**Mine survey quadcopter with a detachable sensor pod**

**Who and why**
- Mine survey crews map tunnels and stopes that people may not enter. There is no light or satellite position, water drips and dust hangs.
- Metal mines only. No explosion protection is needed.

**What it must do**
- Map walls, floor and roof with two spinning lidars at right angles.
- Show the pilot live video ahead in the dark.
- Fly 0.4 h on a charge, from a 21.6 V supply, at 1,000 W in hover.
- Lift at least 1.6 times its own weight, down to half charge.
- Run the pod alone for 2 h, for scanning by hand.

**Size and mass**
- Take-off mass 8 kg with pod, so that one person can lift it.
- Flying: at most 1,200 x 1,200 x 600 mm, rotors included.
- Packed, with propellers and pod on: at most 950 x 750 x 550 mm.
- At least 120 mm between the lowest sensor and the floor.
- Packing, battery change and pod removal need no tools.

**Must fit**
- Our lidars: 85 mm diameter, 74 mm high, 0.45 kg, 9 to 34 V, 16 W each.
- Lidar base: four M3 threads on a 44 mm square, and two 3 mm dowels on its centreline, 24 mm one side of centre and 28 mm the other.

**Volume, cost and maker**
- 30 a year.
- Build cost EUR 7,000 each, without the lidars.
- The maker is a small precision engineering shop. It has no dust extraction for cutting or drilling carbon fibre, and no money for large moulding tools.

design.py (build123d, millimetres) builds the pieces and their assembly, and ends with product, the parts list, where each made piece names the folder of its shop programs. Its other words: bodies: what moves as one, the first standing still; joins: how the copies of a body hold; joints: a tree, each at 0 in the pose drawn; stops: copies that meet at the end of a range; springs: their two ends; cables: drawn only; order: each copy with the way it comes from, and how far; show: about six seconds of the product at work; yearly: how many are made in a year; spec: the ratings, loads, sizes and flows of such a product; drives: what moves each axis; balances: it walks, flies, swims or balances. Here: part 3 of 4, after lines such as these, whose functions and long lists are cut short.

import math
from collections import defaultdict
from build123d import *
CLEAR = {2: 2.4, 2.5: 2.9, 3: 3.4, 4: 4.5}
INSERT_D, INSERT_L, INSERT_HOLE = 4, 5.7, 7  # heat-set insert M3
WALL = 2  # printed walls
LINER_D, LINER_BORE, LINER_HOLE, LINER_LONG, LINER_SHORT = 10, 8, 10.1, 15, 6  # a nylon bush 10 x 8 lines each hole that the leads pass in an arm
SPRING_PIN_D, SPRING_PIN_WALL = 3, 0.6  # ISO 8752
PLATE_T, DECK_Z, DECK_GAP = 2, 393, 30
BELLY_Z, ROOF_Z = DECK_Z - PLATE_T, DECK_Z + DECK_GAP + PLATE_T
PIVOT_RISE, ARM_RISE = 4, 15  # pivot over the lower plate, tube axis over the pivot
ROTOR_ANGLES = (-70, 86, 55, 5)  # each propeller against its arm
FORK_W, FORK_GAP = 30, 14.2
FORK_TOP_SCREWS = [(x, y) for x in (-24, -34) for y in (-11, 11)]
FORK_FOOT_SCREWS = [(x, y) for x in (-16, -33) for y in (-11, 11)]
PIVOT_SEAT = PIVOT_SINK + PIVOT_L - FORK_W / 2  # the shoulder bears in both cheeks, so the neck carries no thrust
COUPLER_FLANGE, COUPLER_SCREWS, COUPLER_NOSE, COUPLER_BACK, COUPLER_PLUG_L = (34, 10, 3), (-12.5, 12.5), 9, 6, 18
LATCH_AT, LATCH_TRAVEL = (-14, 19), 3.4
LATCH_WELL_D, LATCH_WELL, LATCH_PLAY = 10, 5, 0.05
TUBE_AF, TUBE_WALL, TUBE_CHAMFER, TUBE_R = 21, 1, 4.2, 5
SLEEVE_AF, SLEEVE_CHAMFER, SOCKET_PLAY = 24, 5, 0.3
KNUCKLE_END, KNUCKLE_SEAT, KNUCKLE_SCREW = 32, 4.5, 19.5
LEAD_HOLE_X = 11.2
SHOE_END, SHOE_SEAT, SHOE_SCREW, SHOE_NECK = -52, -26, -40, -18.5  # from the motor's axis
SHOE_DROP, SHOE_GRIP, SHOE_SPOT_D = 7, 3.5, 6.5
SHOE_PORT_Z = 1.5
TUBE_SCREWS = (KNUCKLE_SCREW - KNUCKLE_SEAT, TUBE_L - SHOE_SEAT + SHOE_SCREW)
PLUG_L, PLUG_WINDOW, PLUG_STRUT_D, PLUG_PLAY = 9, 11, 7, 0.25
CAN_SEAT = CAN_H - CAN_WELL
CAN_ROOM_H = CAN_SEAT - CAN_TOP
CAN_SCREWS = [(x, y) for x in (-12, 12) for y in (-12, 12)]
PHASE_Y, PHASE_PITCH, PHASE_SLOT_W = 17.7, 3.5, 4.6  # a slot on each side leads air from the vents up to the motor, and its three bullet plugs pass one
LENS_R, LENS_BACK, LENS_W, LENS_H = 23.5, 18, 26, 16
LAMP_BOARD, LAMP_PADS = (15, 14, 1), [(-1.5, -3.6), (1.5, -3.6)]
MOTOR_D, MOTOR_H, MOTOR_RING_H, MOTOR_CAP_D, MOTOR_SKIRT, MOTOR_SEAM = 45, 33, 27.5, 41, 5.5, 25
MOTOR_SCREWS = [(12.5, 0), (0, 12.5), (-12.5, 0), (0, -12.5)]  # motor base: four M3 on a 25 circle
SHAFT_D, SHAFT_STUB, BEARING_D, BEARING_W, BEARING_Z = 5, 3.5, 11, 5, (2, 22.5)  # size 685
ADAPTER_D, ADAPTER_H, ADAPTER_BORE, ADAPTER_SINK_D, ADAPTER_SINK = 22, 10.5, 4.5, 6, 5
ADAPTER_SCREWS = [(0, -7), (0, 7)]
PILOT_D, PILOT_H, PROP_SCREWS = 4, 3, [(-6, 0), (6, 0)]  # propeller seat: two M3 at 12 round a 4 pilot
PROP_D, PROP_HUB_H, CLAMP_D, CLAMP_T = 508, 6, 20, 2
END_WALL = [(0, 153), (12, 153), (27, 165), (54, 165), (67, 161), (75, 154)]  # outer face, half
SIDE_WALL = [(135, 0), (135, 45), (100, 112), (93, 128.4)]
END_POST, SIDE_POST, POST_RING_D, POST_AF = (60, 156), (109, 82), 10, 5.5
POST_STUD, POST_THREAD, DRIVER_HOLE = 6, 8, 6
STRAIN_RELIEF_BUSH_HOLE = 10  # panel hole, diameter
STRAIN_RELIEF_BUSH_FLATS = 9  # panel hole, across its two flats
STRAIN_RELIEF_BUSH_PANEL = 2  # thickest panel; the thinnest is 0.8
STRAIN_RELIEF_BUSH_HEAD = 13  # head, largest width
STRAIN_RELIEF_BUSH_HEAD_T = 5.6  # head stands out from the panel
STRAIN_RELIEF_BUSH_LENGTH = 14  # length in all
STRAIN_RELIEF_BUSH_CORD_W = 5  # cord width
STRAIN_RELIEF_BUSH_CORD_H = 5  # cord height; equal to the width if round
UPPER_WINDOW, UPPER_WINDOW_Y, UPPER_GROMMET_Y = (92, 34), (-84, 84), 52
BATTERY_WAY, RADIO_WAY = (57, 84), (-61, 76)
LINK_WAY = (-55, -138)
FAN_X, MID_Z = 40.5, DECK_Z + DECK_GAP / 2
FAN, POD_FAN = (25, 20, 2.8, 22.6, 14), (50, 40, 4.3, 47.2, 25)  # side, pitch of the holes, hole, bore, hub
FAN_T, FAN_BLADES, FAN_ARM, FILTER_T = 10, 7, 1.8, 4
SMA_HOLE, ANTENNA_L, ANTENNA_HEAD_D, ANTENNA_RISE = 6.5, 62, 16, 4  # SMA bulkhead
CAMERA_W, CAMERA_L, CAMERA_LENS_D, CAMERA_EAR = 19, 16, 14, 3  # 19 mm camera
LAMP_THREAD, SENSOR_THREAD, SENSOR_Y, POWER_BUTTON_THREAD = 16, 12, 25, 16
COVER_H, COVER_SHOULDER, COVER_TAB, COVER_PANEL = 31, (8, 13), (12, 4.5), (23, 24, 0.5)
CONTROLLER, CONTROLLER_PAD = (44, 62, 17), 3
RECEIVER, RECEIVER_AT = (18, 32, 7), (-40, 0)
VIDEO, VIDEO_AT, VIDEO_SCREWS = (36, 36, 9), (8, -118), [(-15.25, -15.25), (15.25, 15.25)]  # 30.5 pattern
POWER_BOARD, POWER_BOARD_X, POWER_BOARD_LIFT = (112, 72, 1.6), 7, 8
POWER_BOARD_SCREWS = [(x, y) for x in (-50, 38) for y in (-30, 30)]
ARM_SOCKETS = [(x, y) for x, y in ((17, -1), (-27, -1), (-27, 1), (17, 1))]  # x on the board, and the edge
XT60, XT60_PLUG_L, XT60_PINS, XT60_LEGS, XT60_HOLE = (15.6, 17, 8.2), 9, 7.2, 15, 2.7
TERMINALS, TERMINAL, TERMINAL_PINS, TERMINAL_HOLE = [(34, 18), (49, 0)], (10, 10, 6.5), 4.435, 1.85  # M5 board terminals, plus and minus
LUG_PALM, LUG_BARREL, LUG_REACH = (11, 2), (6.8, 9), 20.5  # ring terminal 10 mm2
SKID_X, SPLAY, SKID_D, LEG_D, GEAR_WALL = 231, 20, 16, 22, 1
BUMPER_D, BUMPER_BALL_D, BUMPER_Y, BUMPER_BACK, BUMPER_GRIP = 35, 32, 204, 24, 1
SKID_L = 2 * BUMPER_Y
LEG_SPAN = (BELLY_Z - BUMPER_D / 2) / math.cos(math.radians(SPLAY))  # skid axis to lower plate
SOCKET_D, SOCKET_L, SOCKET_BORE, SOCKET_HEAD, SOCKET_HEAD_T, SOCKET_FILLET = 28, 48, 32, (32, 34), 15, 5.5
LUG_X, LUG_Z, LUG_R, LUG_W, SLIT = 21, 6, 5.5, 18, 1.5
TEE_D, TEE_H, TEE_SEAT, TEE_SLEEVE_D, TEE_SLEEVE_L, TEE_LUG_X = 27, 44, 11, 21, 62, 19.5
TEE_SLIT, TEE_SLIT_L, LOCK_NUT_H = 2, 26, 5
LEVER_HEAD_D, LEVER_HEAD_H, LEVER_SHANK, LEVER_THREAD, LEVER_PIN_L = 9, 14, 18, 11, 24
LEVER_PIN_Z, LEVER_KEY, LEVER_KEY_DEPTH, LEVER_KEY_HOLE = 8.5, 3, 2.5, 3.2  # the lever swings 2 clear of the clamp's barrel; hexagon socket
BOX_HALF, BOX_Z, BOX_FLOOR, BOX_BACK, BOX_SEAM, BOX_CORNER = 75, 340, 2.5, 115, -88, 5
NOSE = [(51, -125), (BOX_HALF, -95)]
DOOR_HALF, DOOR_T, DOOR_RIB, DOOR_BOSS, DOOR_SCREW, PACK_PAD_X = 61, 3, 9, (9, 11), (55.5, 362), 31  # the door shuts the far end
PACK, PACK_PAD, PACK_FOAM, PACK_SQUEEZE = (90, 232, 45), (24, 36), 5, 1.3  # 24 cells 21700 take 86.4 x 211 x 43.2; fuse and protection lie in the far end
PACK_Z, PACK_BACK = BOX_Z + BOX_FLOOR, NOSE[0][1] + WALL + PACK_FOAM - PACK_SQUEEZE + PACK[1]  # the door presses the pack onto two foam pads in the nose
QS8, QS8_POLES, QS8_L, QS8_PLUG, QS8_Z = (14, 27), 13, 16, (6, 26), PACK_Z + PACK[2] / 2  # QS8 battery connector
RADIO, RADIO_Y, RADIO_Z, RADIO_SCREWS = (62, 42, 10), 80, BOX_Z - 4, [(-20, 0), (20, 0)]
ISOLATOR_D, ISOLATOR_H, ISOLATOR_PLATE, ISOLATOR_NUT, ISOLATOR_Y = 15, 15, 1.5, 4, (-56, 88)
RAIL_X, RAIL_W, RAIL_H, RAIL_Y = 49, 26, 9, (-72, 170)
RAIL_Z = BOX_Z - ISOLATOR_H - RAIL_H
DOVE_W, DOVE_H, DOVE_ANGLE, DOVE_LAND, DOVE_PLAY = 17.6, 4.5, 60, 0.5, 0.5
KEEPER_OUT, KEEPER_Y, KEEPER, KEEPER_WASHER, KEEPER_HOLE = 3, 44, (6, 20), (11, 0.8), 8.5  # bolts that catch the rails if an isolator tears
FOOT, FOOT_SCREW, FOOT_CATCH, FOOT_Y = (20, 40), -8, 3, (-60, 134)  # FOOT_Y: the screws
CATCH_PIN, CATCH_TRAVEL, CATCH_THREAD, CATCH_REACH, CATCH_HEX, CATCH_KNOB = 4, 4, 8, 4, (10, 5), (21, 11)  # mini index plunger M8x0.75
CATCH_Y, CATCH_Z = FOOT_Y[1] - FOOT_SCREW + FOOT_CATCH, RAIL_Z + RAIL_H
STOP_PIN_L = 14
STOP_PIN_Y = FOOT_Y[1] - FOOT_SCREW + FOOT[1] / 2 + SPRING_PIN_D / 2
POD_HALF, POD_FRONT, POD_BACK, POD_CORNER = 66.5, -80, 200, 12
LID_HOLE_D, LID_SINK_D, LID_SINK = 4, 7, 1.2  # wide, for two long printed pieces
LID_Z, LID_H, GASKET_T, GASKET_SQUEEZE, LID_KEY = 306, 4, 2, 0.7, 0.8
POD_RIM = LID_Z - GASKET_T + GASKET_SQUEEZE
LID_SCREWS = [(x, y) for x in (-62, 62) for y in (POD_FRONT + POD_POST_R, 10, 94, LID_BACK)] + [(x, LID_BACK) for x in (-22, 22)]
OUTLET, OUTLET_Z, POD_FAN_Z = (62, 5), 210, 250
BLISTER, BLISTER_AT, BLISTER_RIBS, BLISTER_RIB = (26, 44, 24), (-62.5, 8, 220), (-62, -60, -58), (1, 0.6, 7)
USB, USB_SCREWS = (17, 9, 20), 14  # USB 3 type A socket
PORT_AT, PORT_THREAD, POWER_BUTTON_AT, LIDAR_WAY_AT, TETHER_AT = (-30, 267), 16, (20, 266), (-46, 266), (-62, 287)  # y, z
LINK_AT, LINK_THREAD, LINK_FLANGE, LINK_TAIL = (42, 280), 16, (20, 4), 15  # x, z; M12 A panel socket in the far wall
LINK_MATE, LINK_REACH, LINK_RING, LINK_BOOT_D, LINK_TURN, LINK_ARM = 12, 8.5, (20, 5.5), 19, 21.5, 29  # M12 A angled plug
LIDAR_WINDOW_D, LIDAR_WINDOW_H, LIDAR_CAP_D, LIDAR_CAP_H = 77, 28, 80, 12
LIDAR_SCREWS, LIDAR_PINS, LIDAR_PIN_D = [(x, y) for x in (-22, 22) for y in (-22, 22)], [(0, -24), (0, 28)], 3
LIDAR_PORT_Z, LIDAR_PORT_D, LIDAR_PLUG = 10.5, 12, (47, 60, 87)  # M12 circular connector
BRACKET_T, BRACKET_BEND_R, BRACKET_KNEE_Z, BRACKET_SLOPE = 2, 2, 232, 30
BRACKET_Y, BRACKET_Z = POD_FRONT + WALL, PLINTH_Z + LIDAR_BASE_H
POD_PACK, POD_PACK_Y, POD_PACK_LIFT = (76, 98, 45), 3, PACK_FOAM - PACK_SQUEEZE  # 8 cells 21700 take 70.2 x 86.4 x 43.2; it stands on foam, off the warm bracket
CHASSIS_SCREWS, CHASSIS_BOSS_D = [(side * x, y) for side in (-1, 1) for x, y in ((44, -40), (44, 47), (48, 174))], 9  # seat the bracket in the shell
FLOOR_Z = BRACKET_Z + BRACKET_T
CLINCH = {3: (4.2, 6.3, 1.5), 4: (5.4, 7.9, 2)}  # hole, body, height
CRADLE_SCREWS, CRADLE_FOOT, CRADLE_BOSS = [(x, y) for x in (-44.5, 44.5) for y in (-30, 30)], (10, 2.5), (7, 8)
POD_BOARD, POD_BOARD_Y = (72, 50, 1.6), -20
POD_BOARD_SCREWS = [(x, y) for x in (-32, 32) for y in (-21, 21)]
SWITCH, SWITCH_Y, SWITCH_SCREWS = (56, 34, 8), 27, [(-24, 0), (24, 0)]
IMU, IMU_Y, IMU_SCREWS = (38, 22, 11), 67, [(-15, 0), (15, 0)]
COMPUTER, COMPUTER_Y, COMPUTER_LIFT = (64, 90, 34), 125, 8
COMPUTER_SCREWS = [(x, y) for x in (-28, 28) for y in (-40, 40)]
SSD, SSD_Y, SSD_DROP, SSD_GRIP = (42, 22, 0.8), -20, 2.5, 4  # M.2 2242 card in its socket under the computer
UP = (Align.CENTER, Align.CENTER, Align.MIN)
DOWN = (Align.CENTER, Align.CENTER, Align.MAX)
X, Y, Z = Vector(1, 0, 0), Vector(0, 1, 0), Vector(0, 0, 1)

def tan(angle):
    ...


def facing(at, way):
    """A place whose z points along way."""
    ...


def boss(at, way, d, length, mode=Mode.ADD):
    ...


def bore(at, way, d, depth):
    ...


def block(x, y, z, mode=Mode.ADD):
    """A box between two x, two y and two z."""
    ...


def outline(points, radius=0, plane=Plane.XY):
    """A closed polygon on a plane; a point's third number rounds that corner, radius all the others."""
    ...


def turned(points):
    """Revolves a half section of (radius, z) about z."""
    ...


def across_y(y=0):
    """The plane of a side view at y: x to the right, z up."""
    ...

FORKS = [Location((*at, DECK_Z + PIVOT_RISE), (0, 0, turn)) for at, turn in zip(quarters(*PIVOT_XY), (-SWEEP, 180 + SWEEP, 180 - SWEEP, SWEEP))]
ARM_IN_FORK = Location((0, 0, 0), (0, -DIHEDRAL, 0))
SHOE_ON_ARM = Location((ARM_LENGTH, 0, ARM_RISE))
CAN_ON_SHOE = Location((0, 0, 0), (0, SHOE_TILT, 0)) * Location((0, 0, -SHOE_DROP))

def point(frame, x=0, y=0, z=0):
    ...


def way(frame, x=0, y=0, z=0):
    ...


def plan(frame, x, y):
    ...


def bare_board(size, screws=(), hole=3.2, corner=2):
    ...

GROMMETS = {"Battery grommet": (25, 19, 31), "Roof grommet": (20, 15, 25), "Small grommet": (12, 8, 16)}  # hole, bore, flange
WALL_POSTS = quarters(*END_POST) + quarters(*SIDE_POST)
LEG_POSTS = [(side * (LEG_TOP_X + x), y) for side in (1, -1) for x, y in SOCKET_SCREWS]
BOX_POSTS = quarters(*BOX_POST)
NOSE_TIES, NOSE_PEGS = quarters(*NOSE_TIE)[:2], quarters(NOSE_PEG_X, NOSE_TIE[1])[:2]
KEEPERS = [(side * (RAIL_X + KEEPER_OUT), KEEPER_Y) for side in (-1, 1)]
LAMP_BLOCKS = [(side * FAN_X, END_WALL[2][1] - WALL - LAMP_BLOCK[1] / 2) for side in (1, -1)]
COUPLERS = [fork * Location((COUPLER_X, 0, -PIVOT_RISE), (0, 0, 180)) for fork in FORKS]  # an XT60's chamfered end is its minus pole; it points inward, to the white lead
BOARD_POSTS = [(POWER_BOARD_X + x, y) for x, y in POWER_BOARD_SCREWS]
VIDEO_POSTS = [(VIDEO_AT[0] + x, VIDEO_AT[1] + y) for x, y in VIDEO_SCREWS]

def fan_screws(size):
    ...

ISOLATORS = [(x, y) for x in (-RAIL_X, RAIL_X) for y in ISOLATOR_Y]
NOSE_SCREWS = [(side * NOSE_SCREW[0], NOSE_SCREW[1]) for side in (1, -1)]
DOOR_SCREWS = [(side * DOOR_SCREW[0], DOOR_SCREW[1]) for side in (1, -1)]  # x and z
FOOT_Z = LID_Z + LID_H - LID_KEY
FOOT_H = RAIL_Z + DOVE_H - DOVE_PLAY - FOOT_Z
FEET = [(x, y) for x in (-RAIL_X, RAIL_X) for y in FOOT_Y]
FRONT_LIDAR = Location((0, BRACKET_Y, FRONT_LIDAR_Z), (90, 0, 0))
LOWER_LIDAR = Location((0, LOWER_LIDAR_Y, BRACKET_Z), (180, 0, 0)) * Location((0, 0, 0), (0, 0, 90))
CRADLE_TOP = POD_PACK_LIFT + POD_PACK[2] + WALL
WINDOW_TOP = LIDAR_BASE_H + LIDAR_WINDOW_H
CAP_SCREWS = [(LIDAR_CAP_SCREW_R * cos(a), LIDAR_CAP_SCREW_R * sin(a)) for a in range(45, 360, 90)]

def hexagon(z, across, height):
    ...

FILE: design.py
def make_sleeve(d, inside, length):
    with BuildPart() as sleeve:
        Cylinder(d / 2, length, align=UP)
        bore((0, 0, 0), Z, inside, length)
    return sleeve.part


def make_liner(length):
    with BuildPart() as bush:
        turned([(LINER_BORE / 2, 0, 0.8), (LINER_D / 2, 0), (LINER_D / 2, length), (LINER_BORE / 2, length, 0.8)])
    return bush.part


def make_spring_pin(length):
    with BuildPart() as pin:
        Cylinder(SPRING_PIN_D / 2, length, align=UP)
        chamfer(pin.edges().filter_by(GeomType.CIRCLE), 0.3)
        bore((0, 0, 0), Z, SPRING_PIN_D - 2 * SPRING_PIN_WALL, length)
        block((-0.18, 0.18), (-SPRING_PIN_D, 0), (0, length), Mode.SUBTRACT)
    return pin.part


def make_lever_nut():
    with BuildPart() as nut:  # ISO 10511
        hexagon(0, 7, 3.2)
        turned([(0, 3.2), (3.3, 3.2), (3.3, LOCK_NUT_H, 0.5), (0, LOCK_NUT_H)])
        bore((0, 0, 0), Z, 4, LOCK_NUT_H)
    return nut.part


def make_nut(d, across, height):
    with BuildPart() as nut:
        hexagon(0, across, height)
        bore((0, 0, 0), Z, d, height)
    return nut.part


def make_insert():
    with BuildPart() as insert:
        Cylinder(INSERT_D / 2, INSERT_L, align=DOWN)
        bore((0, 0, 0), -Z, 3, INSERT_L)
    return insert.part


def make_clinch_nut(d):
    hole, body, high = CLINCH[d]
    with BuildPart() as nut:
        turned([(d / 2, -0.9), (hole / 2, -0.9), (hole / 2, 0), (body / 2, 0), (body / 2, high), (d / 2, high)])
    return nut.part


def make_clinch_standoff():
    with BuildPart() as standoff:
        Cylinder(CLINCH[3][0] / 2, COMPUTER_LIFT + BRACKET_T, align=UP)
        bore((0, 0, 0), Z, 3, COMPUTER_LIFT + BRACKET_T)
    return standoff.part


def make_standoff(length, stud=0, d=3, across=POST_AF):
    with BuildPart() as post:
        hexagon(0, across, length)
        bore((0, 0, length), -Z, d, stud or POST_THREAD)
        if stud:
            boss((0, 0, 0), -Z, d, stud)
        else:
            bore((0, 0, 0), Z, d, POST_THREAD)
    return post.part


def make_grommet(name):
    hole, inside, flange = (d / 2 for d in GROMMETS[name])
    with BuildPart() as grommet:
        turned([(inside, 2), (flange, 2, 0.8), (flange, 0), (hole, 0), (hole, -2), (flange, -2), (flange, -4, 0.8), (inside, -4)])
    return grommet.part


def make_strain_relief_bush_bushing():
    tail, corner = STRAIN_RELIEF_BUSH_LENGTH - STRAIN_RELIEF_BUSH_HEAD_T, min(STRAIN_RELIEF_BUSH_CORD_W, STRAIN_RELIEF_BUSH_CORD_H) / 2 - 0.01
    with BuildPart() as bushing:
        Cylinder(STRAIN_RELIEF_BUSH_HOLE / 2 - 0.1, STRAIN_RELIEF_BUSH_PANEL + 0.1, align=(Align.CENTER, Align.CENTER, Align.MAX))
        with Locations((0, 0, -tail)):
            Cone(STRAIN_RELIEF_BUSH_HOLE / 2 - 0.9, STRAIN_RELIEF_BUSH_HOLE / 2 + 0.5, tail - STRAIN_RELIEF_BUSH_PANEL - 0.1, align=(Align.CENTER, Align.CENTER, Align.MIN))  # snaps behind the panel
        Box(2 * STRAIN_RELIEF_BUSH_HOLE, STRAIN_RELIEF_BUSH_FLATS - 0.2, 2 * STRAIN_RELIEF_BUSH_LENGTH, mode=Mode.INTERSECT)
        with BuildSketch():
            Circle(STRAIN_RELIEF_BUSH_HEAD / 2)
            Rectangle(STRAIN_RELIEF_BUSH_HEAD, STRAIN_RELIEF_BUSH_FLATS + 2.4, mode=Mode.INTERSECT)
        extrude(amount=STRAIN_RELIEF_BUSH_HEAD_T)
        fillet(bushing.faces().sort_by(Axis.Z)[-1].edges(), 0.8)
        with BuildSketch(Plane.XY.offset(-tail)):
            RectangleRounded(STRAIN_RELIEF_BUSH_CORD_W, STRAIN_RELIEF_BUSH_CORD_H, corner)
        extrude(amount=STRAIN_RELIEF_BUSH_LENGTH, mode=Mode.SUBTRACT)
        for y, z in ((0.5, -tail), (-0.5, -0.35 * tail), (0.5, 0.4 * STRAIN_RELIEF_BUSH_HEAD_T)):
            with BuildSketch(Plane.XY.offset(z)):
                with Locations((0, y)):
                    RectangleRounded(STRAIN_RELIEF_BUSH_CORD_W, STRAIN_RELIEF_BUSH_CORD_H, corner)
            extrude(amount=0.4 * tail, mode=Mode.SUBTRACT)  # what stays between are the ridges that bend and grip the cord
        with Locations((0, 0, -tail)):
            Box(2 * STRAIN_RELIEF_BUSH_HOLE, 0.3, tail, align=(Align.CENTER, Align.CENTER, Align.MIN), mode=Mode.SUBTRACT)  # split between the halves
        with Locations((0, 0, 0)):
            Box(STRAIN_RELIEF_BUSH_HEAD, 0.3, STRAIN_RELIEF_BUSH_HEAD_T, align=(Align.MAX, Align.CENTER, Align.MIN), mode=Mode.SUBTRACT)  # the other side of the head is the hinge
    return bushing.part


def make_isolator_plate():
    with BuildPart() as plate:
        Cylinder(ISOLATOR_D / 2 - 0.3, ISOLATOR_PLATE, align=UP)
        Cylinder(3.1, ISOLATOR_NUT + 1, align=UP)
        bore((0, 0, 0), Z, 4, ISOLATOR_NUT)
    return plate.part


def make_isolator_rubber():
    r, low, high = ISOLATOR_D / 2, ISOLATOR_PLATE, ISOLATOR_H - ISOLATOR_PLATE
    with BuildPart() as rubber:
        turned([(0, low), (r, low), (r - 1.5, ISOLATOR_H / 2, 8), (r, high), (0, high)])
        bore((0, 0, 0), Z, 6.2, ISOLATOR_NUT + 1)
        bore((0, 0, ISOLATOR_H), -Z, 6.2, ISOLATOR_NUT + 1)
    return rubber.part


def make_catch_body():
    with BuildPart() as body:
        Cylinder(CATCH_THREAD / 2, CATCH_REACH, align=DOWN)
        hexagon(0, *CATCH_HEX)
        bore((0, 0, -CATCH_REACH), Z, CATCH_PIN + 0.06, CATCH_REACH + CATCH_HEX[1])
    return body.part


def make_catch_plunger():
    r, neck, high, low = CATCH_KNOB[0] / 2, CATCH_HEX[1], CATCH_HEX[1] + CATCH_KNOB[1], -CATCH_REACH - CATCH_TRAVEL
    with BuildPart() as plunger:
        turned([(0, low), (CATCH_PIN / 2 - 0.4, low), (CATCH_PIN / 2, low + 0.4), (CATCH_PIN / 2, neck), (0.6 * r, neck), (0.6 * r, high - 6), (r, high - 4), (r, high, 2), (0, high)])
    return plunger.part


def make_fan_frame(size):
    side, _, hole, duct, hub = size
    with BuildPart() as frame:
        with BuildSketch():
            RectangleRounded(side, side, side / 12)
            Circle(duct / 2, mode=Mode.SUBTRACT)
            with Locations(*fan_screws(size)):
                Circle(hole / 2, mode=Mode.SUBTRACT)
        extrude(amount=FAN_T)
        with BuildSketch():
            Circle(hub / 2)
            with PolarLocations((duct + hub) / 4, 3, -90):
                Rectangle((duct - hub) / 2 + 1.2, 3)
        extrude(amount=FAN_ARM)
    return frame.part


def make_fan_rotor(size):
    *_, duct, hub = size
    span = 0.9 * (duct - hub) / 2
    with BuildPart() as rotor:
        boss((0, 0, FAN_ARM), Z, hub, FAN_T - FAN_ARM - 0.5)
        fillet(rotor.edges().group_by(Axis.Z)[-1], 0.6)
        with PolarLocations((hub + span) / 2 - 0.6, FAN_BLADES):
            with Locations(Location((0, 0, 6), (42, 0, 0))):
                Box(span, 7, 0.7)
    return rotor.part


def make_fan_filter():
    side, _, hole, duct, _ = POD_FAN
    with BuildPart() as guard:  # the foam behind its bars is left out
        with BuildSketch():
            Circle(duct / 2)
            with GridLocations(6, 0, 7, 1):
                Rectangle(1.2, side, mode=Mode.SUBTRACT)
        openings = extrude(amount=FILTER_T, mode=Mode.PRIVATE)
        with BuildSketch():
            RectangleRounded(side, side, side / 12)
            with Locations(*fan_screws(POD_FAN)):
                Circle(hole / 2, mode=Mode.SUBTRACT)
        extrude(amount=FILTER_T)
        add(openings, mode=Mode.SUBTRACT)
    return guard.part


def panel_part(thread, reach, face, height):
    """A round part that a nut holds in a panel; the panel's face is z = 0."""
    turned([(0, -reach), (thread / 2, -reach), (thread / 2, 0), (face / 2, 0), (face / 2, height, min(0.8, height / 3)), (0, height)])


def make_work_lamp():
    with BuildPart() as lamp:
        panel_part(LAMP_THREAD, 14, 23, 8)
        add(Solid.make_cone(9.5, 3, 5, Plane((0, 0, 8), z_dir=-Z)), mode=Mode.SUBTRACT)
    return lamp.part


def make_range_sensor():
    with BuildPart() as sensor:
        panel_part(SENSOR_THREAD, 14, 16, 2.5)
        for x in (-3, 3):
            bore((x, 0, 2.5), -Z, 4.5, 1)
    return sensor.part


def make_power_button():
    with BuildPart() as button:
        panel_part(POWER_BUTTON_THREAD, 13, 20, 12)
        boss((0, 0, 12), Z, 13, 1.5)
    return button.part


def make_pod_port():
    with BuildPart() as port:
        boss((0, 0, 0), -Z, PORT_THREAD, 12)
        hexagon(0, 23, 14)
        chamfer(port.edges().group_by(Axis.Z)[-1], 1)
        turned([(0, 14), *[(r, z + dz) for z in range(14, 28, 2) for r, dz in ((6, 0), (7, 1))], (6, 28), (4.5, 28), (4.5, 20), (0, 20)])
    return port.part


def make_link_socket():
    with BuildPart() as socket:
        panel_part(LINK_THREAD, LINK_TAIL, *LINK_FLANGE)
        bore((0, 0, LINK_FLANGE[1]), -Z, LINK_MATE, LINK_REACH + 0.5)
    return socket.part


def make_link_plug_ring():
    with BuildPart() as ring:
        boss((0, 0, LINK_FLANGE[1]), -Z, LINK_MATE, LINK_REACH)
        boss((0, 0, LINK_FLANGE[1]), Z, *LINK_RING)
    return ring.part


def make_link_plug_boot():
    start = LINK_FLANGE[1] + LINK_RING[1]
    with BuildPart() as boot:
        boss((0, 0, start), Z, LINK_BOOT_D, LINK_TURN - start + LINK_BOOT_D / 2)
        fillet(boot.edges().group_by(Axis.Z)[-1], 3)
        boss((0, 0, LINK_TURN), X, LINK_BOOT_D - 6, LINK_ARM)
    return boot.part


def make_usb_socket():
    w, h, l = USB
    with BuildPart() as socket:
        Box(w, h, l, align=DOWN)
        with BuildSketch():
            SlotCenterToCenter(2 * USB_SCREWS, h + 3)
        extrude(amount=1.5)
        block((-6.25, 6.25), (-2.55, 2.55), (-8, 2), Mode.SUBTRACT)
        for x in (-USB_SCREWS, USB_SCREWS):
            bore((x, 0, 0), Z, CLEAR[2], 2)
    return socket.part


def make_antenna():
    head = Vector(0, ANTENNA_RISE, ANTENNA_L - ANTENNA_HEAD_D / 2)
    with BuildPart() as antenna:
        boss((0, 0, 0), -Z, 6.35, 8)
        hexagon(0, 8, 9)
        boss((0, 0, 8), head - Vector(0, 0, 8), 5, (head - Vector(0, 0, 8)).length)
        with Locations(head):
            Cylinder(ANTENNA_HEAD_D / 2, ANTENNA_HEAD_D)
        fillet(antenna.edges().filter_by(GeomType.CIRCLE).filter_by(lambda e: abs(e.radius - ANTENNA_HEAD_D / 2) < 0.01), 5)
    return antenna.part


def make_camera():
    with BuildPart() as camera:
        Box(CAMERA_W, CAMERA_W, CAMERA_L, align=DOWN)
        Cylinder(CAMERA_LENS_D / 2, 11, align=UP)
        add(Solid.make_cone(6, 3, 2, Plane((0, 0, 11), z_dir=-Z)), mode=Mode.SUBTRACT)
        for side in (-1, 1):
            bore((side * CAMERA_W / 2, 0, -CAMERA_L / 2), X * -side, 2, 4)
    return camera.part


def make_case(size, screws=(), hole=3, depth=5, corner=2):
    """A cased module on z = 0, with holes from below."""
    with BuildPart() as case:
        with BuildSketch():
            RectangleRounded(*size[:2], corner)
        extrude(amount=size[2])
        chamfer(case.edges().group_by(Axis.Z)[-1], min(0.8, size[2] / 5))
        for x, y in screws:
            bore((x, y, 0), Z, hole, depth)
    return case.part


def make_controller_pad():
    return bare_board((*CONTROLLER[:2], CONTROLLER_PAD), corner=3)


def make_flight_controller():
    w, l, h = CONTROLLER
    with BuildPart() as case:
        add(make_case(CONTROLLER, corner=3))
        with Locations(*[(x, y * l / 2, h / 2) for x in (-15, -5, 5, 15) for y in (-1, 1)]):
            Box(8, 4, 4.5, mode=Mode.SUBTRACT)
    return case.part


def make_video_transmitter():
    w, l, h = VIDEO
    with BuildPart() as case:
        add(make_case(VIDEO, VIDEO_SCREWS))
        with Locations((0, 0, h)):
            with GridLocations(3.5, 0, 7, 1):
                Box(2, l, 6, mode=Mode.SUBTRACT)
    return case.part


def make_ethernet_switch():
    w, l, h = SWITCH
    with BuildPart() as switch:
        add(bare_board((w, l, 1.6), SWITCH_SCREWS))
        with Locations(*[(x, y * (l / 2 - 3), 1.6) for x in (-13, 0, 13) for y in (-1, 1)]):
            Box(11, 5, h - 3, align=UP)
        with Locations((0, 0, 1.6)):
            Box(16, 16, h - 1.6, align=UP)
    return switch.part


def make_computer():
    w, l, h = COMPUTER
    with BuildPart() as computer:
        add(bare_board((w, l, 1.6), COMPUTER_SCREWS))
        with Locations((0, 4, 1.6)):
            Box(44, 62, 10, align=UP)
            with GridLocations(4.2, 0, 11, 1):
                Box(1.2, 62, h - 1.6, align=UP)
        with Locations(*[(x, 6 - l / 2, 1.6) for x in (-15, 0, 15)]):
            Box(13, 12, 8, align=UP)
        with Locations((15, l / 2 - 4, 1.6)):
            Box(13, 7, 8, align=UP)
        end, half, card = SSD[0] / 2, SSD[1] / 2, SSD_DROP + SSD[2]  # M.2 socket and its post
        block((-end - SSD_GRIP, SSD_GRIP - end), (SSD_Y - half - 1, SSD_Y + half + 1), (-card - 1, 0))
        block((-end, SSD_GRIP - end), (SSD_Y - half, SSD_Y + half), (-card, -SSD_DROP), Mode.SUBTRACT)
        boss((end, SSD_Y, 0), -Z, 5, SSD_DROP)
        bore((end, SSD_Y, -SSD_DROP), Z, 2, SSD_DROP + 1.6)
    return computer.part


def make_solid_state_drive():
    with BuildPart() as card:
        Box(*SSD, align=DOWN)
        with Locations((0, 0, -SSD[2])):
            with GridLocations(15, 0, 2, 1):
                Box(13, 17, 1.3, align=DOWN)
        bore((SSD[0] / 2, 0, 0), -Z, CLEAR[2], SSD[2])
    return card.part


def make_flight_pack():
    w, l, h = PACK
    with BuildPart() as pack:
        block((-w / 2, w / 2), (-l, 0), (0, h))
        fillet(pack.edges().filter_by(Axis.Y), 4)
        chamfer(pack.edges().group_by(Axis.Y)[0], 2)
        with Locations((0, 0, h / 2)):  # its QS8 socket
            Box(QS8[0] - 0.1, QS8_L, QS8[1] - 0.1, align=(Align.CENTER, Align.MIN, Align.CENTER))
    return pack.part


def make_pack_plug():
    (a, b), (mouth, end) = QS8, QS8_PLUG
    with BuildPart() as plug:  # QS8 plug
        block((-a / 2 - 1, a / 2 + 1), (-b / 2 - 1, b / 2 + 1), (mouth, end))
        chamfer(plug.edges().filter_by(Axis.Z).group_by(Axis.Y)[-1], 1.5)
        Box(a - 0.12, b - 0.12, QS8_L, align=UP, mode=Mode.SUBTRACT)
    return plug.part


def make_battery_terminal():
    with BuildPart() as terminal:
        Box(*TERMINAL, align=UP)
        with GridLocations(TERMINAL_PINS, TERMINAL_PINS, 3, 3):
            Box(1.1, 1.1, 3, align=DOWN)
        bore((0, 0, TERMINAL[2]), -Z, 5, TERMINAL[2] - 1)
    return terminal.part


def make_battery_lug():
    (w, t), (d, grip) = LUG_PALM, LUG_BARREL
    with BuildPart() as lug:
        Cylinder(w / 2, t, align=UP)
        block((-w / 2, w / 2), (0, LUG_REACH - grip), (0, t))
        boss((0, LUG_REACH, d / 2), -Y, d, grip + 2)
        bore((0, 0, 0), Z, 5.3, t)
    return lug.part


def keyed_xt60(shrink, plane=across_y().shift_origin((0, 0, XT60[2] / 2))):
    w, h = XT60[0] / 2 - shrink, XT60[2] / 2 - shrink
    return outline([(-w, -h), (w - 2, -h), (w, 2 - h), (w, h - 2), (w - 2, h), (-w, h)], plane=plane)


def make_arm_socket():
    with BuildPart() as socket:  # XT60 board socket, mouth at y = 0
        extrude(keyed_xt60(0), XT60[1], dir=-Y)
        extrude(keyed_xt60(1), 7, dir=-Y, mode=Mode.SUBTRACT)
        for side in (-1, 1):
            boss((side * XT60_PINS / 2, -XT60_LEGS, 0), -Z, XT60_HOLE - 0.3, 3)
    return socket.part


def make_arm_coupler():
    with BuildPart() as socket:  # XT60I panel socket, its nose through the lower plate
        with BuildSketch():
            SlotOverall(*COUPLER_FLANGE[:2])
        extrude(amount=COUPLER_FLANGE[2])
        extrude(keyed_xt60(0, Plane.XY), COUPLER_BACK, dir=Z)
        extrude(keyed_xt60(0.99, Plane.XY), COUPLER_NOSE, dir=-Z)
        for x in COUPLER_SCREWS:
            bore((x, 0, 0), Z, 3, COUPLER_FLANGE[2])
    return socket.part


def make_coupler_plug():
    with BuildPart() as plug:  # XT60I plug with its sheath
        extrude(keyed_xt60(0, Plane.XY), COUPLER_PLUG_L, dir=-Z)
        extrude(keyed_xt60(1, Plane.XY), COUPLER_NOSE - PLATE_T, dir=-Z, mode=Mode.SUBTRACT)
    return plug.part


def make_arm_plug():
    with BuildPart() as plug:  # XT60 plug
        extrude(keyed_xt60(0), XT60_PLUG_L, dir=Y)
        extrude(keyed_xt60(0.99), 6.5, dir=-Y)
    return plug.part


# ================================================================ Where each copy stands, what holds it, and when it goes in
AT, BODIES, JOINS, COPY_PLACE = defaultdict(list), defaultdict(list, frame=[]), [], {}
HERE = Location()


def place(piece, body, *places):
    """Adds copies of a piece to a body, and gives their names."""
    names = []
    for at in places:
        AT[piece].append(at)
        names.append(f"{piece}-{len(AT[piece])}")
        COPY_PLACE[names[-1]] = at
    BODIES[body] += names
    return names


def join(copies, others, how):
    JOINS.extend([a, b, how] for a in copies for b in others)


def put(copies, side=None, travel=60, **more):
    return [{"put": copies, **({"from": list(side), "travel": travel} if side else {}), **more}]


def drive(copies, travel=30, sense=1):
    """Steps for pieces that go in along their own z, such as screws."""
    ways = defaultdict(list)
    for copy in copies:
        ways[tuple(round(v, 5) + 0.0 for v in way(COPY_PLACE[copy], z=sense))].append(copy)
    return [{"put": names, "from": list(side), "travel": travel} for side, names in ways.items()]


def group(name, steps, side=None, travel=60, **more):
    return [{"group": name, "steps": steps}, *put([f"@{name}"], side, travel, **more)]


def from_above(places, z, frame=HERE):
    return [frame * Location((x, y, z)) for x, y in places]


def from_below(places, z, frame=HERE):
    return [frame * Location((x, y, z), (180, 0, 0)) for x, y in places]


def inserts(host, body, places):
    copies = place("Insert", body, *places)
    join(copies, host, "press")  # knurled, and melted in
    return drive(copies, 12)


def in_panel(piece, nut, body, at, panel=WALL):
    """A part from outside, and its nut from inside."""
    return drive(place(piece, body, at), 40) + drive(place(nut, body, at * Location((0, 0, -panel), (180, 0, 0))), 25)


def grommet(piece, host, body, *places):
    copies = place(piece, body, *places)
    join(copies, host, "snap")
    return drive(copies, 12)


def liner(piece, host, body, at):
    copy = place(piece, body, at)
    join(copy, host, "glue")
    return drive(copy, 20)


def fan(name, size, body, at, guarded=False):
    unit = place(f"{name} frame", body, at) + place(f"{name} rotor", body, at)
    steps = put(unit, way(at, z=1), 30) + (drive(place("Fan filter", body, at * Location((0, 0, FAN_T)))) if guarded else [])
    return steps + drive(place(f"{name} screw", body, *from_above(fan_screws(size), FAN_T + FILTER_T * guarded, at)))


ARMS = [fork * ARM_IN_FORK for fork in FORKS]
SHOES = [arm * SHOE_ON_ARM for arm in ARMS]
CANS = [shoe * CAN_ON_SHOE for shoe in SHOES]
MOTORS = [can * Location((0, 0, CAN_SEAT)) for can in CANS]
LATCHES = [fork * facing((LATCH_AT[0], FORK_W / 2 - LATCH_WELL, LATCH_AT[1]), -Y) for fork in FORKS]
LAMP_ON_CAN = Plane((LENS_BACK - LAMP_BOARD[2], 0, LENS_H / 2), Y, X).location


def build_arm(k):
    """Builds arm k aside and hangs it in its fork; gives those steps, and the steps for its propeller."""
    n, fork, at, shoe_at, can_at, motor_at = k + 1, FORKS[k], ARMS[k], SHOES[k], CANS[k], MOTORS[k]
    arm, rotor, latch = f"arm {n}", f"rotor {n}", f"latch {n}"
    out, up, spin = way(at, x=1), way(can_at, z=1), motor_at * Location((0, 0, 0), (0, 0, ROTOR_ANGLES[k]))

    can, lens, board = place("Controller can", arm, can_at), place("Tip lens", arm, can_at), place("Lamp board", arm, can_at * LAMP_ON_CAN)
    motor = [c for piece in ("Motor base", "Motor stator", "Motor winding") for c in place(piece, arm, motor_at)]
    motor += place("Motor bearing", arm, *[motor_at * Location((0, 0, z)) for z in BEARING_Z]) + place("Motor bell", rotor, spin) + place("Motor shaft", rotor, spin)
    join(board, lens, "glue")
    join(lens, can, "glue")
    power = put(can) + put(motor, up, 40) + drive(place("Motor screw, thread lock", arm, *from_below(MOTOR_SCREWS, CAN_ROOM_H, can_at)))
    power += group(f"lamp {n}", put(lens) + put(board, way(can_at, x=-1), 10), way(can_at, x=1), 20)

    tube_at = at * Location((KNUCKLE_SEAT, 0, ARM_RISE))
    tube, knuckle, shoe = place("Arm tube", arm, tube_at), place("Knuckle", arm, at), place("Motor shoe", arm, shoe_at)
    steps, screws = put(tube), []
    for x, side in zip(TUBE_SCREWS, (-1, 1)):
        plug = place("Tube plug", arm, tube_at * Location((x, -PLUG_PLAY, 0)))
        fitted = inserts(plug, arm, [tube_at * facing((x, TUBE_AF / 2 - TUBE_WALL - 2 * PLUG_PLAY, 0), Y)])
        steps += group(f"plug {plug[0][-1]}", put(plug) + fitted, out * side, 30)
        screws += place("Sleeve screw, thread lock", arm, tube_at * facing((x, -SLEEVE_AF / 2, 0), -Y))
    join(tube, knuckle + shoe, "glue")
    esc = place("Speed controller", arm, can_at)
    join(esc, shoe, "glue")  # thermal tape, with the shoe as heat sink
    steps += put(knuckle, -out, 40) + put(shoe, out, 40) + drive(screws, 40)
    steps += liner("Long liner", knuckle, arm, at * facing((LEAD_HOLE_X, 0, ARM_RISE - TUBE_AF / 2 + TUBE_WALL), -Z))
    steps += liner("Short liner", shoe, arm, shoe_at * facing((SHOE_SEAT - 0.5, 0, SHOE_PORT_Z), X))
    steps += put(esc, up, 30) + group(f"power unit {n}", power, up, 40)  # the motor's and the lamp's leads are plugged in while the can is still 40 up
    steps += drive(place("Can screw, thread lock", arm, *from_below(CAN_SCREWS, -SHOE_GRIP, can_at)))
    seat = spin * Location((0, 0, MOTOR_H))
    steps += drive(place("Hub adapter", rotor, seat)) + drive(place("Adapter screw, thread lock", rotor, *from_above(ADAPTER_SCREWS, ADAPTER_H - ADAPTER_SINK, seat)))

    steps = group(f"arm unit {n}", steps, way(fork, x=1), 60)
    steps += drive(place("Pivot screw, thread lock", "frame", fork * facing((0, PIVOT_SEAT, 0), -Y)), 40)
    steps += drive(place("Latch pin", latch, LATCHES[k]), 45, -1)
    steps += drive(place("Latch spring", "frame", LATCHES[k] * Location((0, 0, FORK_W - 2 * LATCH_WELL))))
    steps += drive(place("Latch button", latch, LATCHES[k] * Location((0, 0, FORK_W - 2 * LATCH_WELL + LATCH_TRAVEL))))
    join([f"Latch button-{n}"], [f"Latch pin-{n}"], "glue")  # screwed on with thread lock
    coupler = place("Coupler plug", "frame", COUPLERS[k] * Location((0, 0, -PLATE_T)))
    join(coupler, [f"Arm coupler-{n}"], "press")  # plugged in, and held by its sprung contacts
    steps += put(coupler, -Z, 30)

    hub = seat * Location((0, 0, ADAPTER_H))
    last = drive(place("Propeller CW" if k % 2 else "Propeller CCW", rotor, hub)) + drive(place("Clamp plate", rotor, hub * Location((0, 0, PROP_HUB_H))))
    last += drive(place("Propeller screw, thread lock", rotor, *from_above(PROP_SCREWS, PROP_HUB_H + CLAMP_T, hub)))
    return steps, last


POWER_BOARD_AT = Location((POWER_BOARD_X, 0, DECK_Z + POWER_BOARD_LIFT))
SOCKETS_AT = [POWER_BOARD_AT * Location((x, edge * POWER_BOARD[1] / 2, POWER_BOARD[2]), (0, 0, 90 - 90 * edge)) for x, edge in ARM_SOCKETS]
FAN_AT = Location((FAN_X, -END_WALL[2][1], MID_Z), (90, 0, 0))
CAMERA_AT = Location((0, END_WALL[0][1] - WALL, MID_Z), (-90, 0, 0))
CONTROLLER_Z = ROOF_Z + CONTROLLER_PAD
LUGS_AT = from_above(TERMINALS, POWER_BOARD[2] + TERMINAL[2], POWER_BOARD_AT)
QS8_AT = Location((0, PACK_BACK, QS8_Z), (-90, 0, 0))
LEGS = [Location((0, 0, 0), (0, 0, turn)) * Location((SKID_X, 0, BUMPER_D / 2), (0, -SPLAY, 0)) for turn in (0, 180)]

def build_body():
    body, deck = "frame", Location((0, 0, DECK_Z))
    lower, upper = place("Lower plate", body, Location((0, 0, BELLY_Z))), place("Upper plate", body, Location((0, 0, ROOF_Z - PLATE_T)))
    steps = put(lower) + put(place("Arm coupler", body, *COUPLERS), Z, 30)
    steps += drive(place("Coupler screw, thread lock", body, *[at for coupler in COUPLERS for at in from_below([(x, 0) for x in COUPLER_SCREWS], -PLATE_T, coupler)]))
    steps += put(place("Root fork", body, *FORKS), Z, 40)
    steps += drive(place("Plate screw, thread lock", body, *[at for fork in FORKS for at in from_below(FORK_FOOT_SCREWS, -PIVOT_RISE - PLATE_T, fork)]))
    steps += put(place("Wall post", body, *from_above(WALL_POSTS, DECK_Z)), Z) + drive(place("Plate screw, thread lock", body, *from_below(WALL_POSTS, BELLY_Z)))
    steps += grommet("Battery grommet", lower, body, *from_above([BATTERY_WAY], DECK_Z)) + grommet("Small grommet", lower, body, *from_above([RADIO_WAY], DECK_Z))
    steps += grommet("Relief bush", lower, body, *from_below([LINK_WAY], BELLY_Z))

    steps += put(place("Board post", body, *from_above(BOARD_POSTS, DECK_Z)), Z) + put(place("Video transmitter", body, *from_above([VIDEO_AT], DECK_Z)), Z)
    steps += drive(place("Module screw, thread lock", body, *from_below(BOARD_POSTS + VIDEO_POSTS, BELLY_Z)))
    board, sockets, plugs = place("Power board", body, POWER_BOARD_AT), place("Arm socket", body, *SOCKETS_AT), place("Arm plug", body, *SOCKETS_AT)
    terminals = place("Battery terminal", body, *from_above(TERMINALS, POWER_BOARD[2], POWER_BOARD_AT))
    join(sockets + terminals, board, "solder")
    steps += group("power board", put(board) + put(sockets + terminals, Z, 20), Z)
    steps += drive(place("Board screw, thread lock", body, *from_above(POWER_BOARD_SCREWS, POWER_BOARD[2], POWER_BOARD_AT)))
    for plug, socket, at in zip(plugs, sockets, SOCKETS_AT):
        join([plug], [socket], "press")  # plugged in, and held by its sprung contacts
        steps += put([plug], way(at, y=1), 12)

    near = put(place("Fan wall", body, deck)) + fan("Fan", FAN, body, FAN_AT) + in_panel("Antenna", "Antenna nut", body, Location((0, -END_WALL[0][1], MID_Z), (90, 0, 0)))
    far = put(place("Camera wall", body, deck)) + drive(place("Camera", body, CAMERA_AT), 40, -1)
    far += drive(place("Camera screw", body, *[CAMERA_AT * facing((s * (CAMERA_W / 2 + CAMERA_EAR), 0, -CAMERA_L / 2), X * s) for s in (-1, 1)]), 12)
    far += put(place("Lamp block", body, *from_above(LAMP_BLOCKS, MID_Z)), -Y, 20) + drive(place("Work lamp", body, *[facing((x, END_WALL[2][1], MID_Z), Y) for x, _ in LAMP_BLOCKS]), 40)
    steps += group("near end", near, Z) + group("far end", far, Z) + drive(place("Plate screw, thread lock", body, *from_below(LAMP_BLOCKS, BELLY_Z)))
    for name, turn in (("right side", 0), ("left side", 180)):
        at = deck * Location((0, 0, 0), (0, 0, turn))
        steps += group(name, put(place("Side wall", body, at)) + in_panel("Range sensor", "Sensor nut", body, at * facing((SIDE_WALL[0][0], SENSOR_Y, DECK_GAP / 2), X)), Z)

    steps += put(place("Leg socket", body, *[leg * Location((0, 0, LEG_SPAN - SOCKET_L)) for leg in LEGS]), -Z)
    steps += put(place("Leg post", body, *from_above(LEG_POSTS, DECK_Z)), Z)
    steps += group("battery bay", build_bay(), -Z) + put(place("Stud post", body, *from_above(BOX_POSTS, DECK_Z)), Z)
    steps += drive(place("Plate screw, thread lock", body, *from_above(NOSE_TIES, DECK_Z)))
    steps += drive(place("Battery lug", body, *LUGS_AT)) + drive(place("Terminal screw, thread lock", body, *[at * Location((0, 0, LUG_PALM[1])) for at in LUGS_AT]))

    pad, controller = place("Controller pad", body, Location((0, 0, ROOF_Z))), place("Flight controller", body, Location((0, 0, CONTROLLER_Z)))
    receiver, gasket = place("Receiver", body, *from_above([RECEIVER_AT], ROOF_Z)), place("Cover gasket", body, Location((0, 0, ROOF_Z)))
    join(pad, upper + controller, "glue")  # pad, receiver and gasket are on adhesive tape
    join(receiver + gasket, upper, "glue")
    roof = put(upper) + grommet("Roof grommet", upper, body, *from_above([(0, -UPPER_GROMMET_Y), (0, UPPER_GROMMET_Y)], ROOF_Z))
    roof += put(pad + receiver + gasket, Z) + put(controller, Z)
    tops = from_above(WALL_POSTS + LAMP_BLOCKS + [plan(fork, *p) for fork in FORKS for p in FORK_TOP_SCREWS], ROOF_Z)
    steps += group("roof", roof, Z) + drive(place("Plate screw, thread lock", body, *tops)) + drive(place("Post screw, thread lock", body, *from_above(LEG_POSTS, ROOF_Z)))
    return steps + put(place("Top cover", body, Location((0, 0, ROOF_Z))), Z) + drive(place("Cover screw, thread lock", body, *from_above(BOX_POSTS, ROOF_Z + COVER_TAB[1])))


def build_bay():
    body, floor, top = "frame", BOX_Z + BOX_FLOOR, RAIL_Z + RAIL_H
    box, nose = place("Battery box", body, HERE), place("Battery nose", body, HERE)
    steps = put(box) + inserts(box, body, from_above(BOX_POSTS, BELLY_Z) + [facing((x, BOX_BACK, z), Y) for x, z in DOOR_SCREWS])
    pads = place("Pack pad", body, *[Location((x, NOSE[0][1] + WALL, QS8_Z), (-90, 0, 0)) for x in (-PACK_PAD_X, PACK_PAD_X)])
    join(pads, nose, "glue")
    steps += group("nose", put(nose) + inserts(nose, body, from_below(NOSE_SCREWS, floor) + from_above(NOSE_TIES, BELLY_Z)) + put(pads, Y), -Y, 30)
    steps += drive(place("Nose screw, thread lock", body, *from_below(NOSE_SCREWS, BOX_Z)))
    steps += put(place("Data radio", body, Location((0, RADIO_Y, RADIO_Z), (180, 0, 0))), -Z) + drive(place("Module screw, thread lock", body, *from_above([(x, RADIO_Y + y) for x, y in RADIO_SCREWS], RADIO_Z + BOX_FLOOR)), 60)
    for (x, y) in ISOLATORS:
        low = Location((x, y, BOX_Z - ISOLATOR_H))
        steps += put(place("Isolator plate", body, low, Location((x, y, BOX_Z), (180, 0, 0))) + place("Isolator rubber", body, low), -Z)
    steps += drive(place("Isolator screw, thread lock", body, *from_above(ISOLATORS, floor)), 60)
    for piece, x in (("Catch rail", -RAIL_X), ("Plain rail", RAIL_X)):
        bar, pin = place(piece, body, Location((x, 0, RAIL_Z))), place("Stop pin", body, Location((x, STOP_PIN_Y, top - STOP_PIN_L)))
        join(pin, bar, "press")
        steps += group(piece.lower(), put(bar) + put(pin, Z, 20), -Z)
    steps += drive(place("Rail screw, thread lock", body, *from_below(ISOLATORS, RAIL_Z + DOVE_H)))
    for piece, z in (("Keeper sleeve", top), ("Keeper washer", top + KEEPER[1]), ("Keeper screw, thread lock", top + KEEPER[1] + KEEPER_WASHER[1])):
        steps += drive(place(piece, body, *from_above(KEEPERS, z)), 70)
    catch = Location((-RAIL_X, CATCH_Y, CATCH_Z))
    return steps + put(place("Catch body", body, catch) + place("Catch plunger", "catch", catch), Z, 30)


def lever(name, at, turn):
    at = at * Location((0, 0, 0), (0, 0, turn))
    screw, pin = place("Lever screw", "frame", at), place("Lever pin", "frame", at * facing((-LEVER_HEAD_D / 2, 0, LEVER_PIN_Z), X))
    join(pin, screw, "press")
    return group(name, put(screw) + drive(pin, 40), way(at, z=1), 30)


def build_gear():
    body, steps = "frame", []
    for k, (side, name) in enumerate(((1, "right"), (-1, "left"))):
        tee_at, lug = Location((side * SKID_X, 0, BUMPER_D / 2), (0, -side * SPLAY, 0)), (-TEE_LUG_X, TEE_H - LUG_Z)
        tee, leg = place("Tee", body, tee_at), place("Leg", body, LEGS[k] * Location((0, 0, TEE_SEAT)))
        skid = place("Skid", body, tee_at * facing((0, -SKID_L / 2, 0), Y))
        bumpers = place("Bumper", body, *[tee_at * facing((0, s * BUMPER_Y, 0), Y * s) for s in (-1, 1)])
        join(skid, tee, "glue")
        join(bumpers, skid, "press")
        join(leg, tee + [f"Leg socket-{k + 1}"], "clamp")
        gear = put(tee) + put(skid, -Y, SKID_L) + drive(bumpers, 40) + drive(leg)
        gear += drive(place("Lever nut", body, tee_at * Location((lug[0], LOCK_NUT_H - LUG_W / 2, lug[1]), (90, 0, 0))), 15)
        gear += lever(f"{name} tee lever", tee_at * Location((lug[0], LUG_W / 2, lug[1]), (-90, 0, 0)), (128, -60)[k])
        steps += group(f"{name} gear", gear, way(LEGS[k], z=-1), 50)
        steps += lever(f"{name} leg lever", LEGS[k] * Location((LUG_X, LUG_W / 2, LEG_SPAN - SOCKET_L + LUG_Z), (-90, 0, 0)), (-15, 6)[k])
    return steps


def load_pack():
    body, heads = "frame", [facing((x, BOX_BACK + DOOR_BOSS[1], z), Y) for x, z in DOOR_SCREWS]
    steps = put(place("Flight pack", body, Location((0, PACK_BACK, PACK_Z))), Y, 260)
    door = place("Battery door", body, HERE)
    steps += group("door", put(door) + inserts(door, body, heads), Y, 80) + drive(place("Thumb screw", body, *heads), 20)
    plug = place("Pack plug", body, QS8_AT)
    join(plug, ["Flight pack-1"], "press")  # plugged in, and held by its sprung contacts
    return steps + drive(plug, 30)


CRADLE_AT = Location((0, POD_PACK_Y, FLOOR_Z))
SHELF_Z = FLOOR_Z + CRADLE_TOP + CRADLE_BOSS[1]
POD_FAN_AT = Location((0, POD_BACK, POD_FAN_Z), (-90, 0, 0))
LINK_SOCKET_AT = Plane((LINK_AT[0], POD_BACK, LINK_AT[1]), Z, Y).location
USB_AT = Plane((BLISTER_AT[0] - BLISTER[0] / 2, BLISTER_AT[1], BLISTER_AT[2] + 4), Y, -X).location


def lidar(at, turret, plug_turn):
    """The unit on the bracket with its four screws, and the step for its plug."""
    unit = [c for piece in ("Lidar base", "Lidar window", "Lidar cap") for c in place(piece, "pod", at)] + place("Lidar turret", turret, at) + place("Lidar optics", turret, at)
    steps = put(unit, way(at, z=1), 40) + drive(place("Lidar cap screw", "pod", *from_above(CAP_SCREWS, WINDOW_TOP + LIDAR_CAP_H, at)))  # these come fitted in the sealed unit
    steps += drive(place("Lidar screw, thread lock", "pod", *from_below(LIDAR_SCREWS, -BRACKET_T, at)))
    port = at * Location((0, 0, LIDAR_PORT_Z), (plug_turn, 0, 0))
    return steps + put(place("Lidar plug ring", "pod", port) + place("Lidar plug boot", "pod", port), way(at, x=1), 12)


def build_pod():
    body = "pod"
    shell, bracket, lid = place("Pod shell", body, HERE), place("Lidar bracket", body, HERE), place("Pod lid", body, HERE)
    steps = put(shell) + inserts(shell, body, from_above(LID_SCREWS, LID_Z) + from_above(CHASSIS_SCREWS, BRACKET_Z))
    steps += fan("Pod fan", POD_FAN, body, POD_FAN_AT, guarded=True) + in_panel("Link socket", "Link nut", body, LINK_SOCKET_AT)
    steps += in_panel("Pod port", "Panel nut", body, Plane((-POD_HALF, *PORT_AT), Z, -X).location) + in_panel("Power button", "Panel nut", body, facing((POD_HALF, *POWER_BUTTON_AT), X))
    steps += grommet("Small grommet", shell, body, facing((POD_HALF, *LIDAR_WAY_AT), X))
    steps += drive(place("USB socket", body, USB_AT)) + drive(place("Socket screw", body, *from_above([(-USB_SCREWS, 0), (USB_SCREWS, 0)], 1.5, USB_AT)))

    small = place("Clinch nut M3", body, *from_below(CRADLE_SCREWS, -BRACKET_T, CRADLE_AT))
    large = place("Clinch nut M4", body, *from_below([(x, FOOT_Y[0]) for x in (-RAIL_X, RAIL_X)], LID_Z - BRACKET_T))
    computer_at = Location((0, COMPUTER_Y, FLOOR_Z + COMPUTER_LIFT))
    posts = place("Clinch standoff", body, *from_above(COMPUTER_SCREWS, -COMPUTER_LIFT - BRACKET_T, computer_at))
    join(small + large + posts, bracket, "press")  # self-clinching: the sheet flows into their undercuts
    pillars, imu_at = [(x, FOOT_Y[1]) for x in (-RAIL_X, RAIL_X)], Location((0, IMU_Y, FLOOR_Z))
    card_at = computer_at * Location((0, SSD_Y, -SSD_DROP))
    computer = put(place("Computer", body, computer_at)) + put(place("Solid-state drive", body, card_at), X, 10)
    computer += drive(place("Card screw", body, *from_below([(SSD[0] / 2, 0)], -SSD[2], card_at)), 12)
    pads = place("Pack pad", body, *[CRADLE_AT * Location((0, side * (POD_PACK[1] - PACK_PAD[0]) / 2, 0), (0, 0, 90)) for side in (-1, 1)])
    join(pads, bracket, "glue")
    chassis = put(bracket) + drive(small + large, 10) + drive(posts, 20, -1) + lidar(LOWER_LIDAR, "lower turret", -90) + lidar(FRONT_LIDAR, "front turret", 0)
    chassis += put(place("Pod pillar", body, *from_above(pillars, FLOOR_Z)), Z) + drive(place("Pillar screw, thread lock", body, *from_below(pillars, BRACKET_Z)))
    chassis += put(place("Inertial unit", body, imu_at) + pads, Z) + drive(place("Module screw, thread lock", body, *from_below(IMU_SCREWS, -BRACKET_T, imu_at)))
    chassis += group("computer", computer, Z) + drive(place("Board screw, thread lock", body, *from_above(COMPUTER_SCREWS, 1.6, computer_at)), 50)
    steps += group("chassis", chassis, Z, 180) + drive(place("Chassis screw, thread lock", body, *from_above(CHASSIS_SCREWS, FLOOR_Z)), 100)

    board_at, switch_at = Location((0, POD_BOARD_Y, SHELF_Z)), Location((0, SWITCH_Y, SHELF_Z))
    shelf = put(place("Pack cradle", body, CRADLE_AT)) + put(place("Interface board", body, board_at) + place("Ethernet switch", body, switch_at), Z)
    shelf += drive(place("Shelf screw", body, *from_above(POD_BOARD_SCREWS, POD_BOARD[2], board_at), *from_above(SWITCH_SCREWS, 1.6, switch_at)))
    steps += put(place("Pod pack", body, CRADLE_AT * Location((0, 0, POD_PACK_LIFT))), Z, 100) + group("shelf", shelf, Z, 100) + drive(place("Module screw, thread lock", body, *from_above(CRADLE_SCREWS, CRADLE_FOOT[1], CRADLE_AT)), 100)
    steps += put(place("Pod gasket", body, Location((0, 0, POD_RIM))), Z) + put(lid, Z) + drive(place("Lid screw, thread lock", body, *from_above(LID_SCREWS, LID_Z + LID_H - LID_SINK)))
    steps += put(place("Pod foot", body, *from_above([(x, y - FOOT_SCREW) for x, y in FEET], FOOT_Z)), Z)
    steps += drive(place("Foot screw, thread lock", body, *from_above(FEET, FOOT_Z + FOOT_H)))
    steps = group("pod unit", steps, -Y, 380, aside={"Catch plunger-1": [0, 0, CATCH_TRAVEL]})  # the far foot's ramp lifts the pin
    return steps + put(place("Link plug ring", body, LINK_SOCKET_AT) + place("Link plug boot", body, LINK_SOCKET_AT), Y, 15)


ORDER = build_body()
ARM_STEPS = [build_arm(k) for k in range(4)]
ORDER += [step for steps, _ in ARM_STEPS for step in steps] + build_gear() + load_pack() + build_pod() + [step for _, steps in ARM_STEPS for step in steps]


# ================================================================ Cables
def cable(d, colour, body, *run):
    """A cable through its corners. A name in the run passes it to that body; a number sets the radius of the bends that follow."""
    corners, radius = [], 3.3 * d
    for item in run:
        if isinstance(item, str):
            body = item
        elif isinstance(item, (int, float)):
            radius = item
        else:
            corners.append((body, Vector(item), radius))
    legs = [b[1] - a[1] for a, b in zip(corners, corners[1:])]
    cuts = [0, *[r * tan(a.get_angle(b) / 2) for (_, _, r), a, b in zip(corners[1:], legs, legs[1:])], 0]
    room = [leg.length / max(a + b, leg.length) for leg, a, b in zip(legs, cuts, cuts[1:])]
    through = [(corners[0][0], corners[0][1], legs[0])]
    for k, (on, at, _) in enumerate(corners[1:-1]):
        cut = cuts[k + 1] * min(room[k], room[k + 1])
        through += [(on, at - legs[k].normalized() * cut, legs[k]), (on, at + legs[k + 1].normalized() * cut, legs[k + 1])]
    through.append((corners[-1][0], corners[-1][1], legs[-1]))
    through = [b for a, b in zip([None, *through], through) if a is None or (b[1] - a[1]).length > 0.5]
    return {"d": d, "finish": f"{colour} rubber", "through": [[on, list(at), list(leg.normalized())] for on, at, leg in through]}


def pair(d, body, *corners):
    """A red and a black lead side by side."""
    return [cable(d, colour, body, 6 * d, *[Vector(p) + X * side * d for p in corners]) for side, colour in ((-1, "red"), (1, "black"))]


PHASE_D, LINK_LEAD_D, LIDAR_LEAD_D = 2, 4.6, 4  # the motor's own sleeved wire ends, the pod's link, lidar
PLUG_H, LOOM_Z, POD_LOOM_Z = 6, DECK_Z + 22, LID_Z - 9
# Each phase lead in the can: its turn over the socket, the corners of its loop, and its turn under the slot
PHASE_LOOPS = [(13, [(5, -18, 12), (-9, -15, 12), (-5, 0, 12), (-7, 11, 8)], (PHASE_PITCH, 7)),
               (14, [(8, -9, 12), (2, -15, 7), (-12, -5, 11), (-7, 3, 13)], (-PHASE_PITCH, 8)),
               (15, [(11, -10, 9), (-5, -13, 5), (-3, -3, 13), (-2, 5, 11)], (0, 8))]
LAMP_LOOP_Z = CAN_ROOM_H - 2.5  # under the head of the motor's screw


def board_plug(frame, at, level):
    """From a plug on a board up to the level of the loom."""
    top = point(frame, *at, POWER_BOARD[2] + PLUG_H)
    return top, (top.X, top.Y, level)


def from_controller(port, edge, x, y, level=LOOM_Z - 1):
    """From a port of the flight controller down through the roof grommet at that edge; x and y are the place in the grommet."""
    z, y = CONTROLLER_Z + CONTROLLER[2] / 2, edge * (UPPER_GROMMET_Y + y)
    return (port, edge * (CONTROLLER[1] / 2 - 2), z), (port, edge * (CONTROLLER[1] / 2 + 4), z), (x, y, z), (x, y, level)
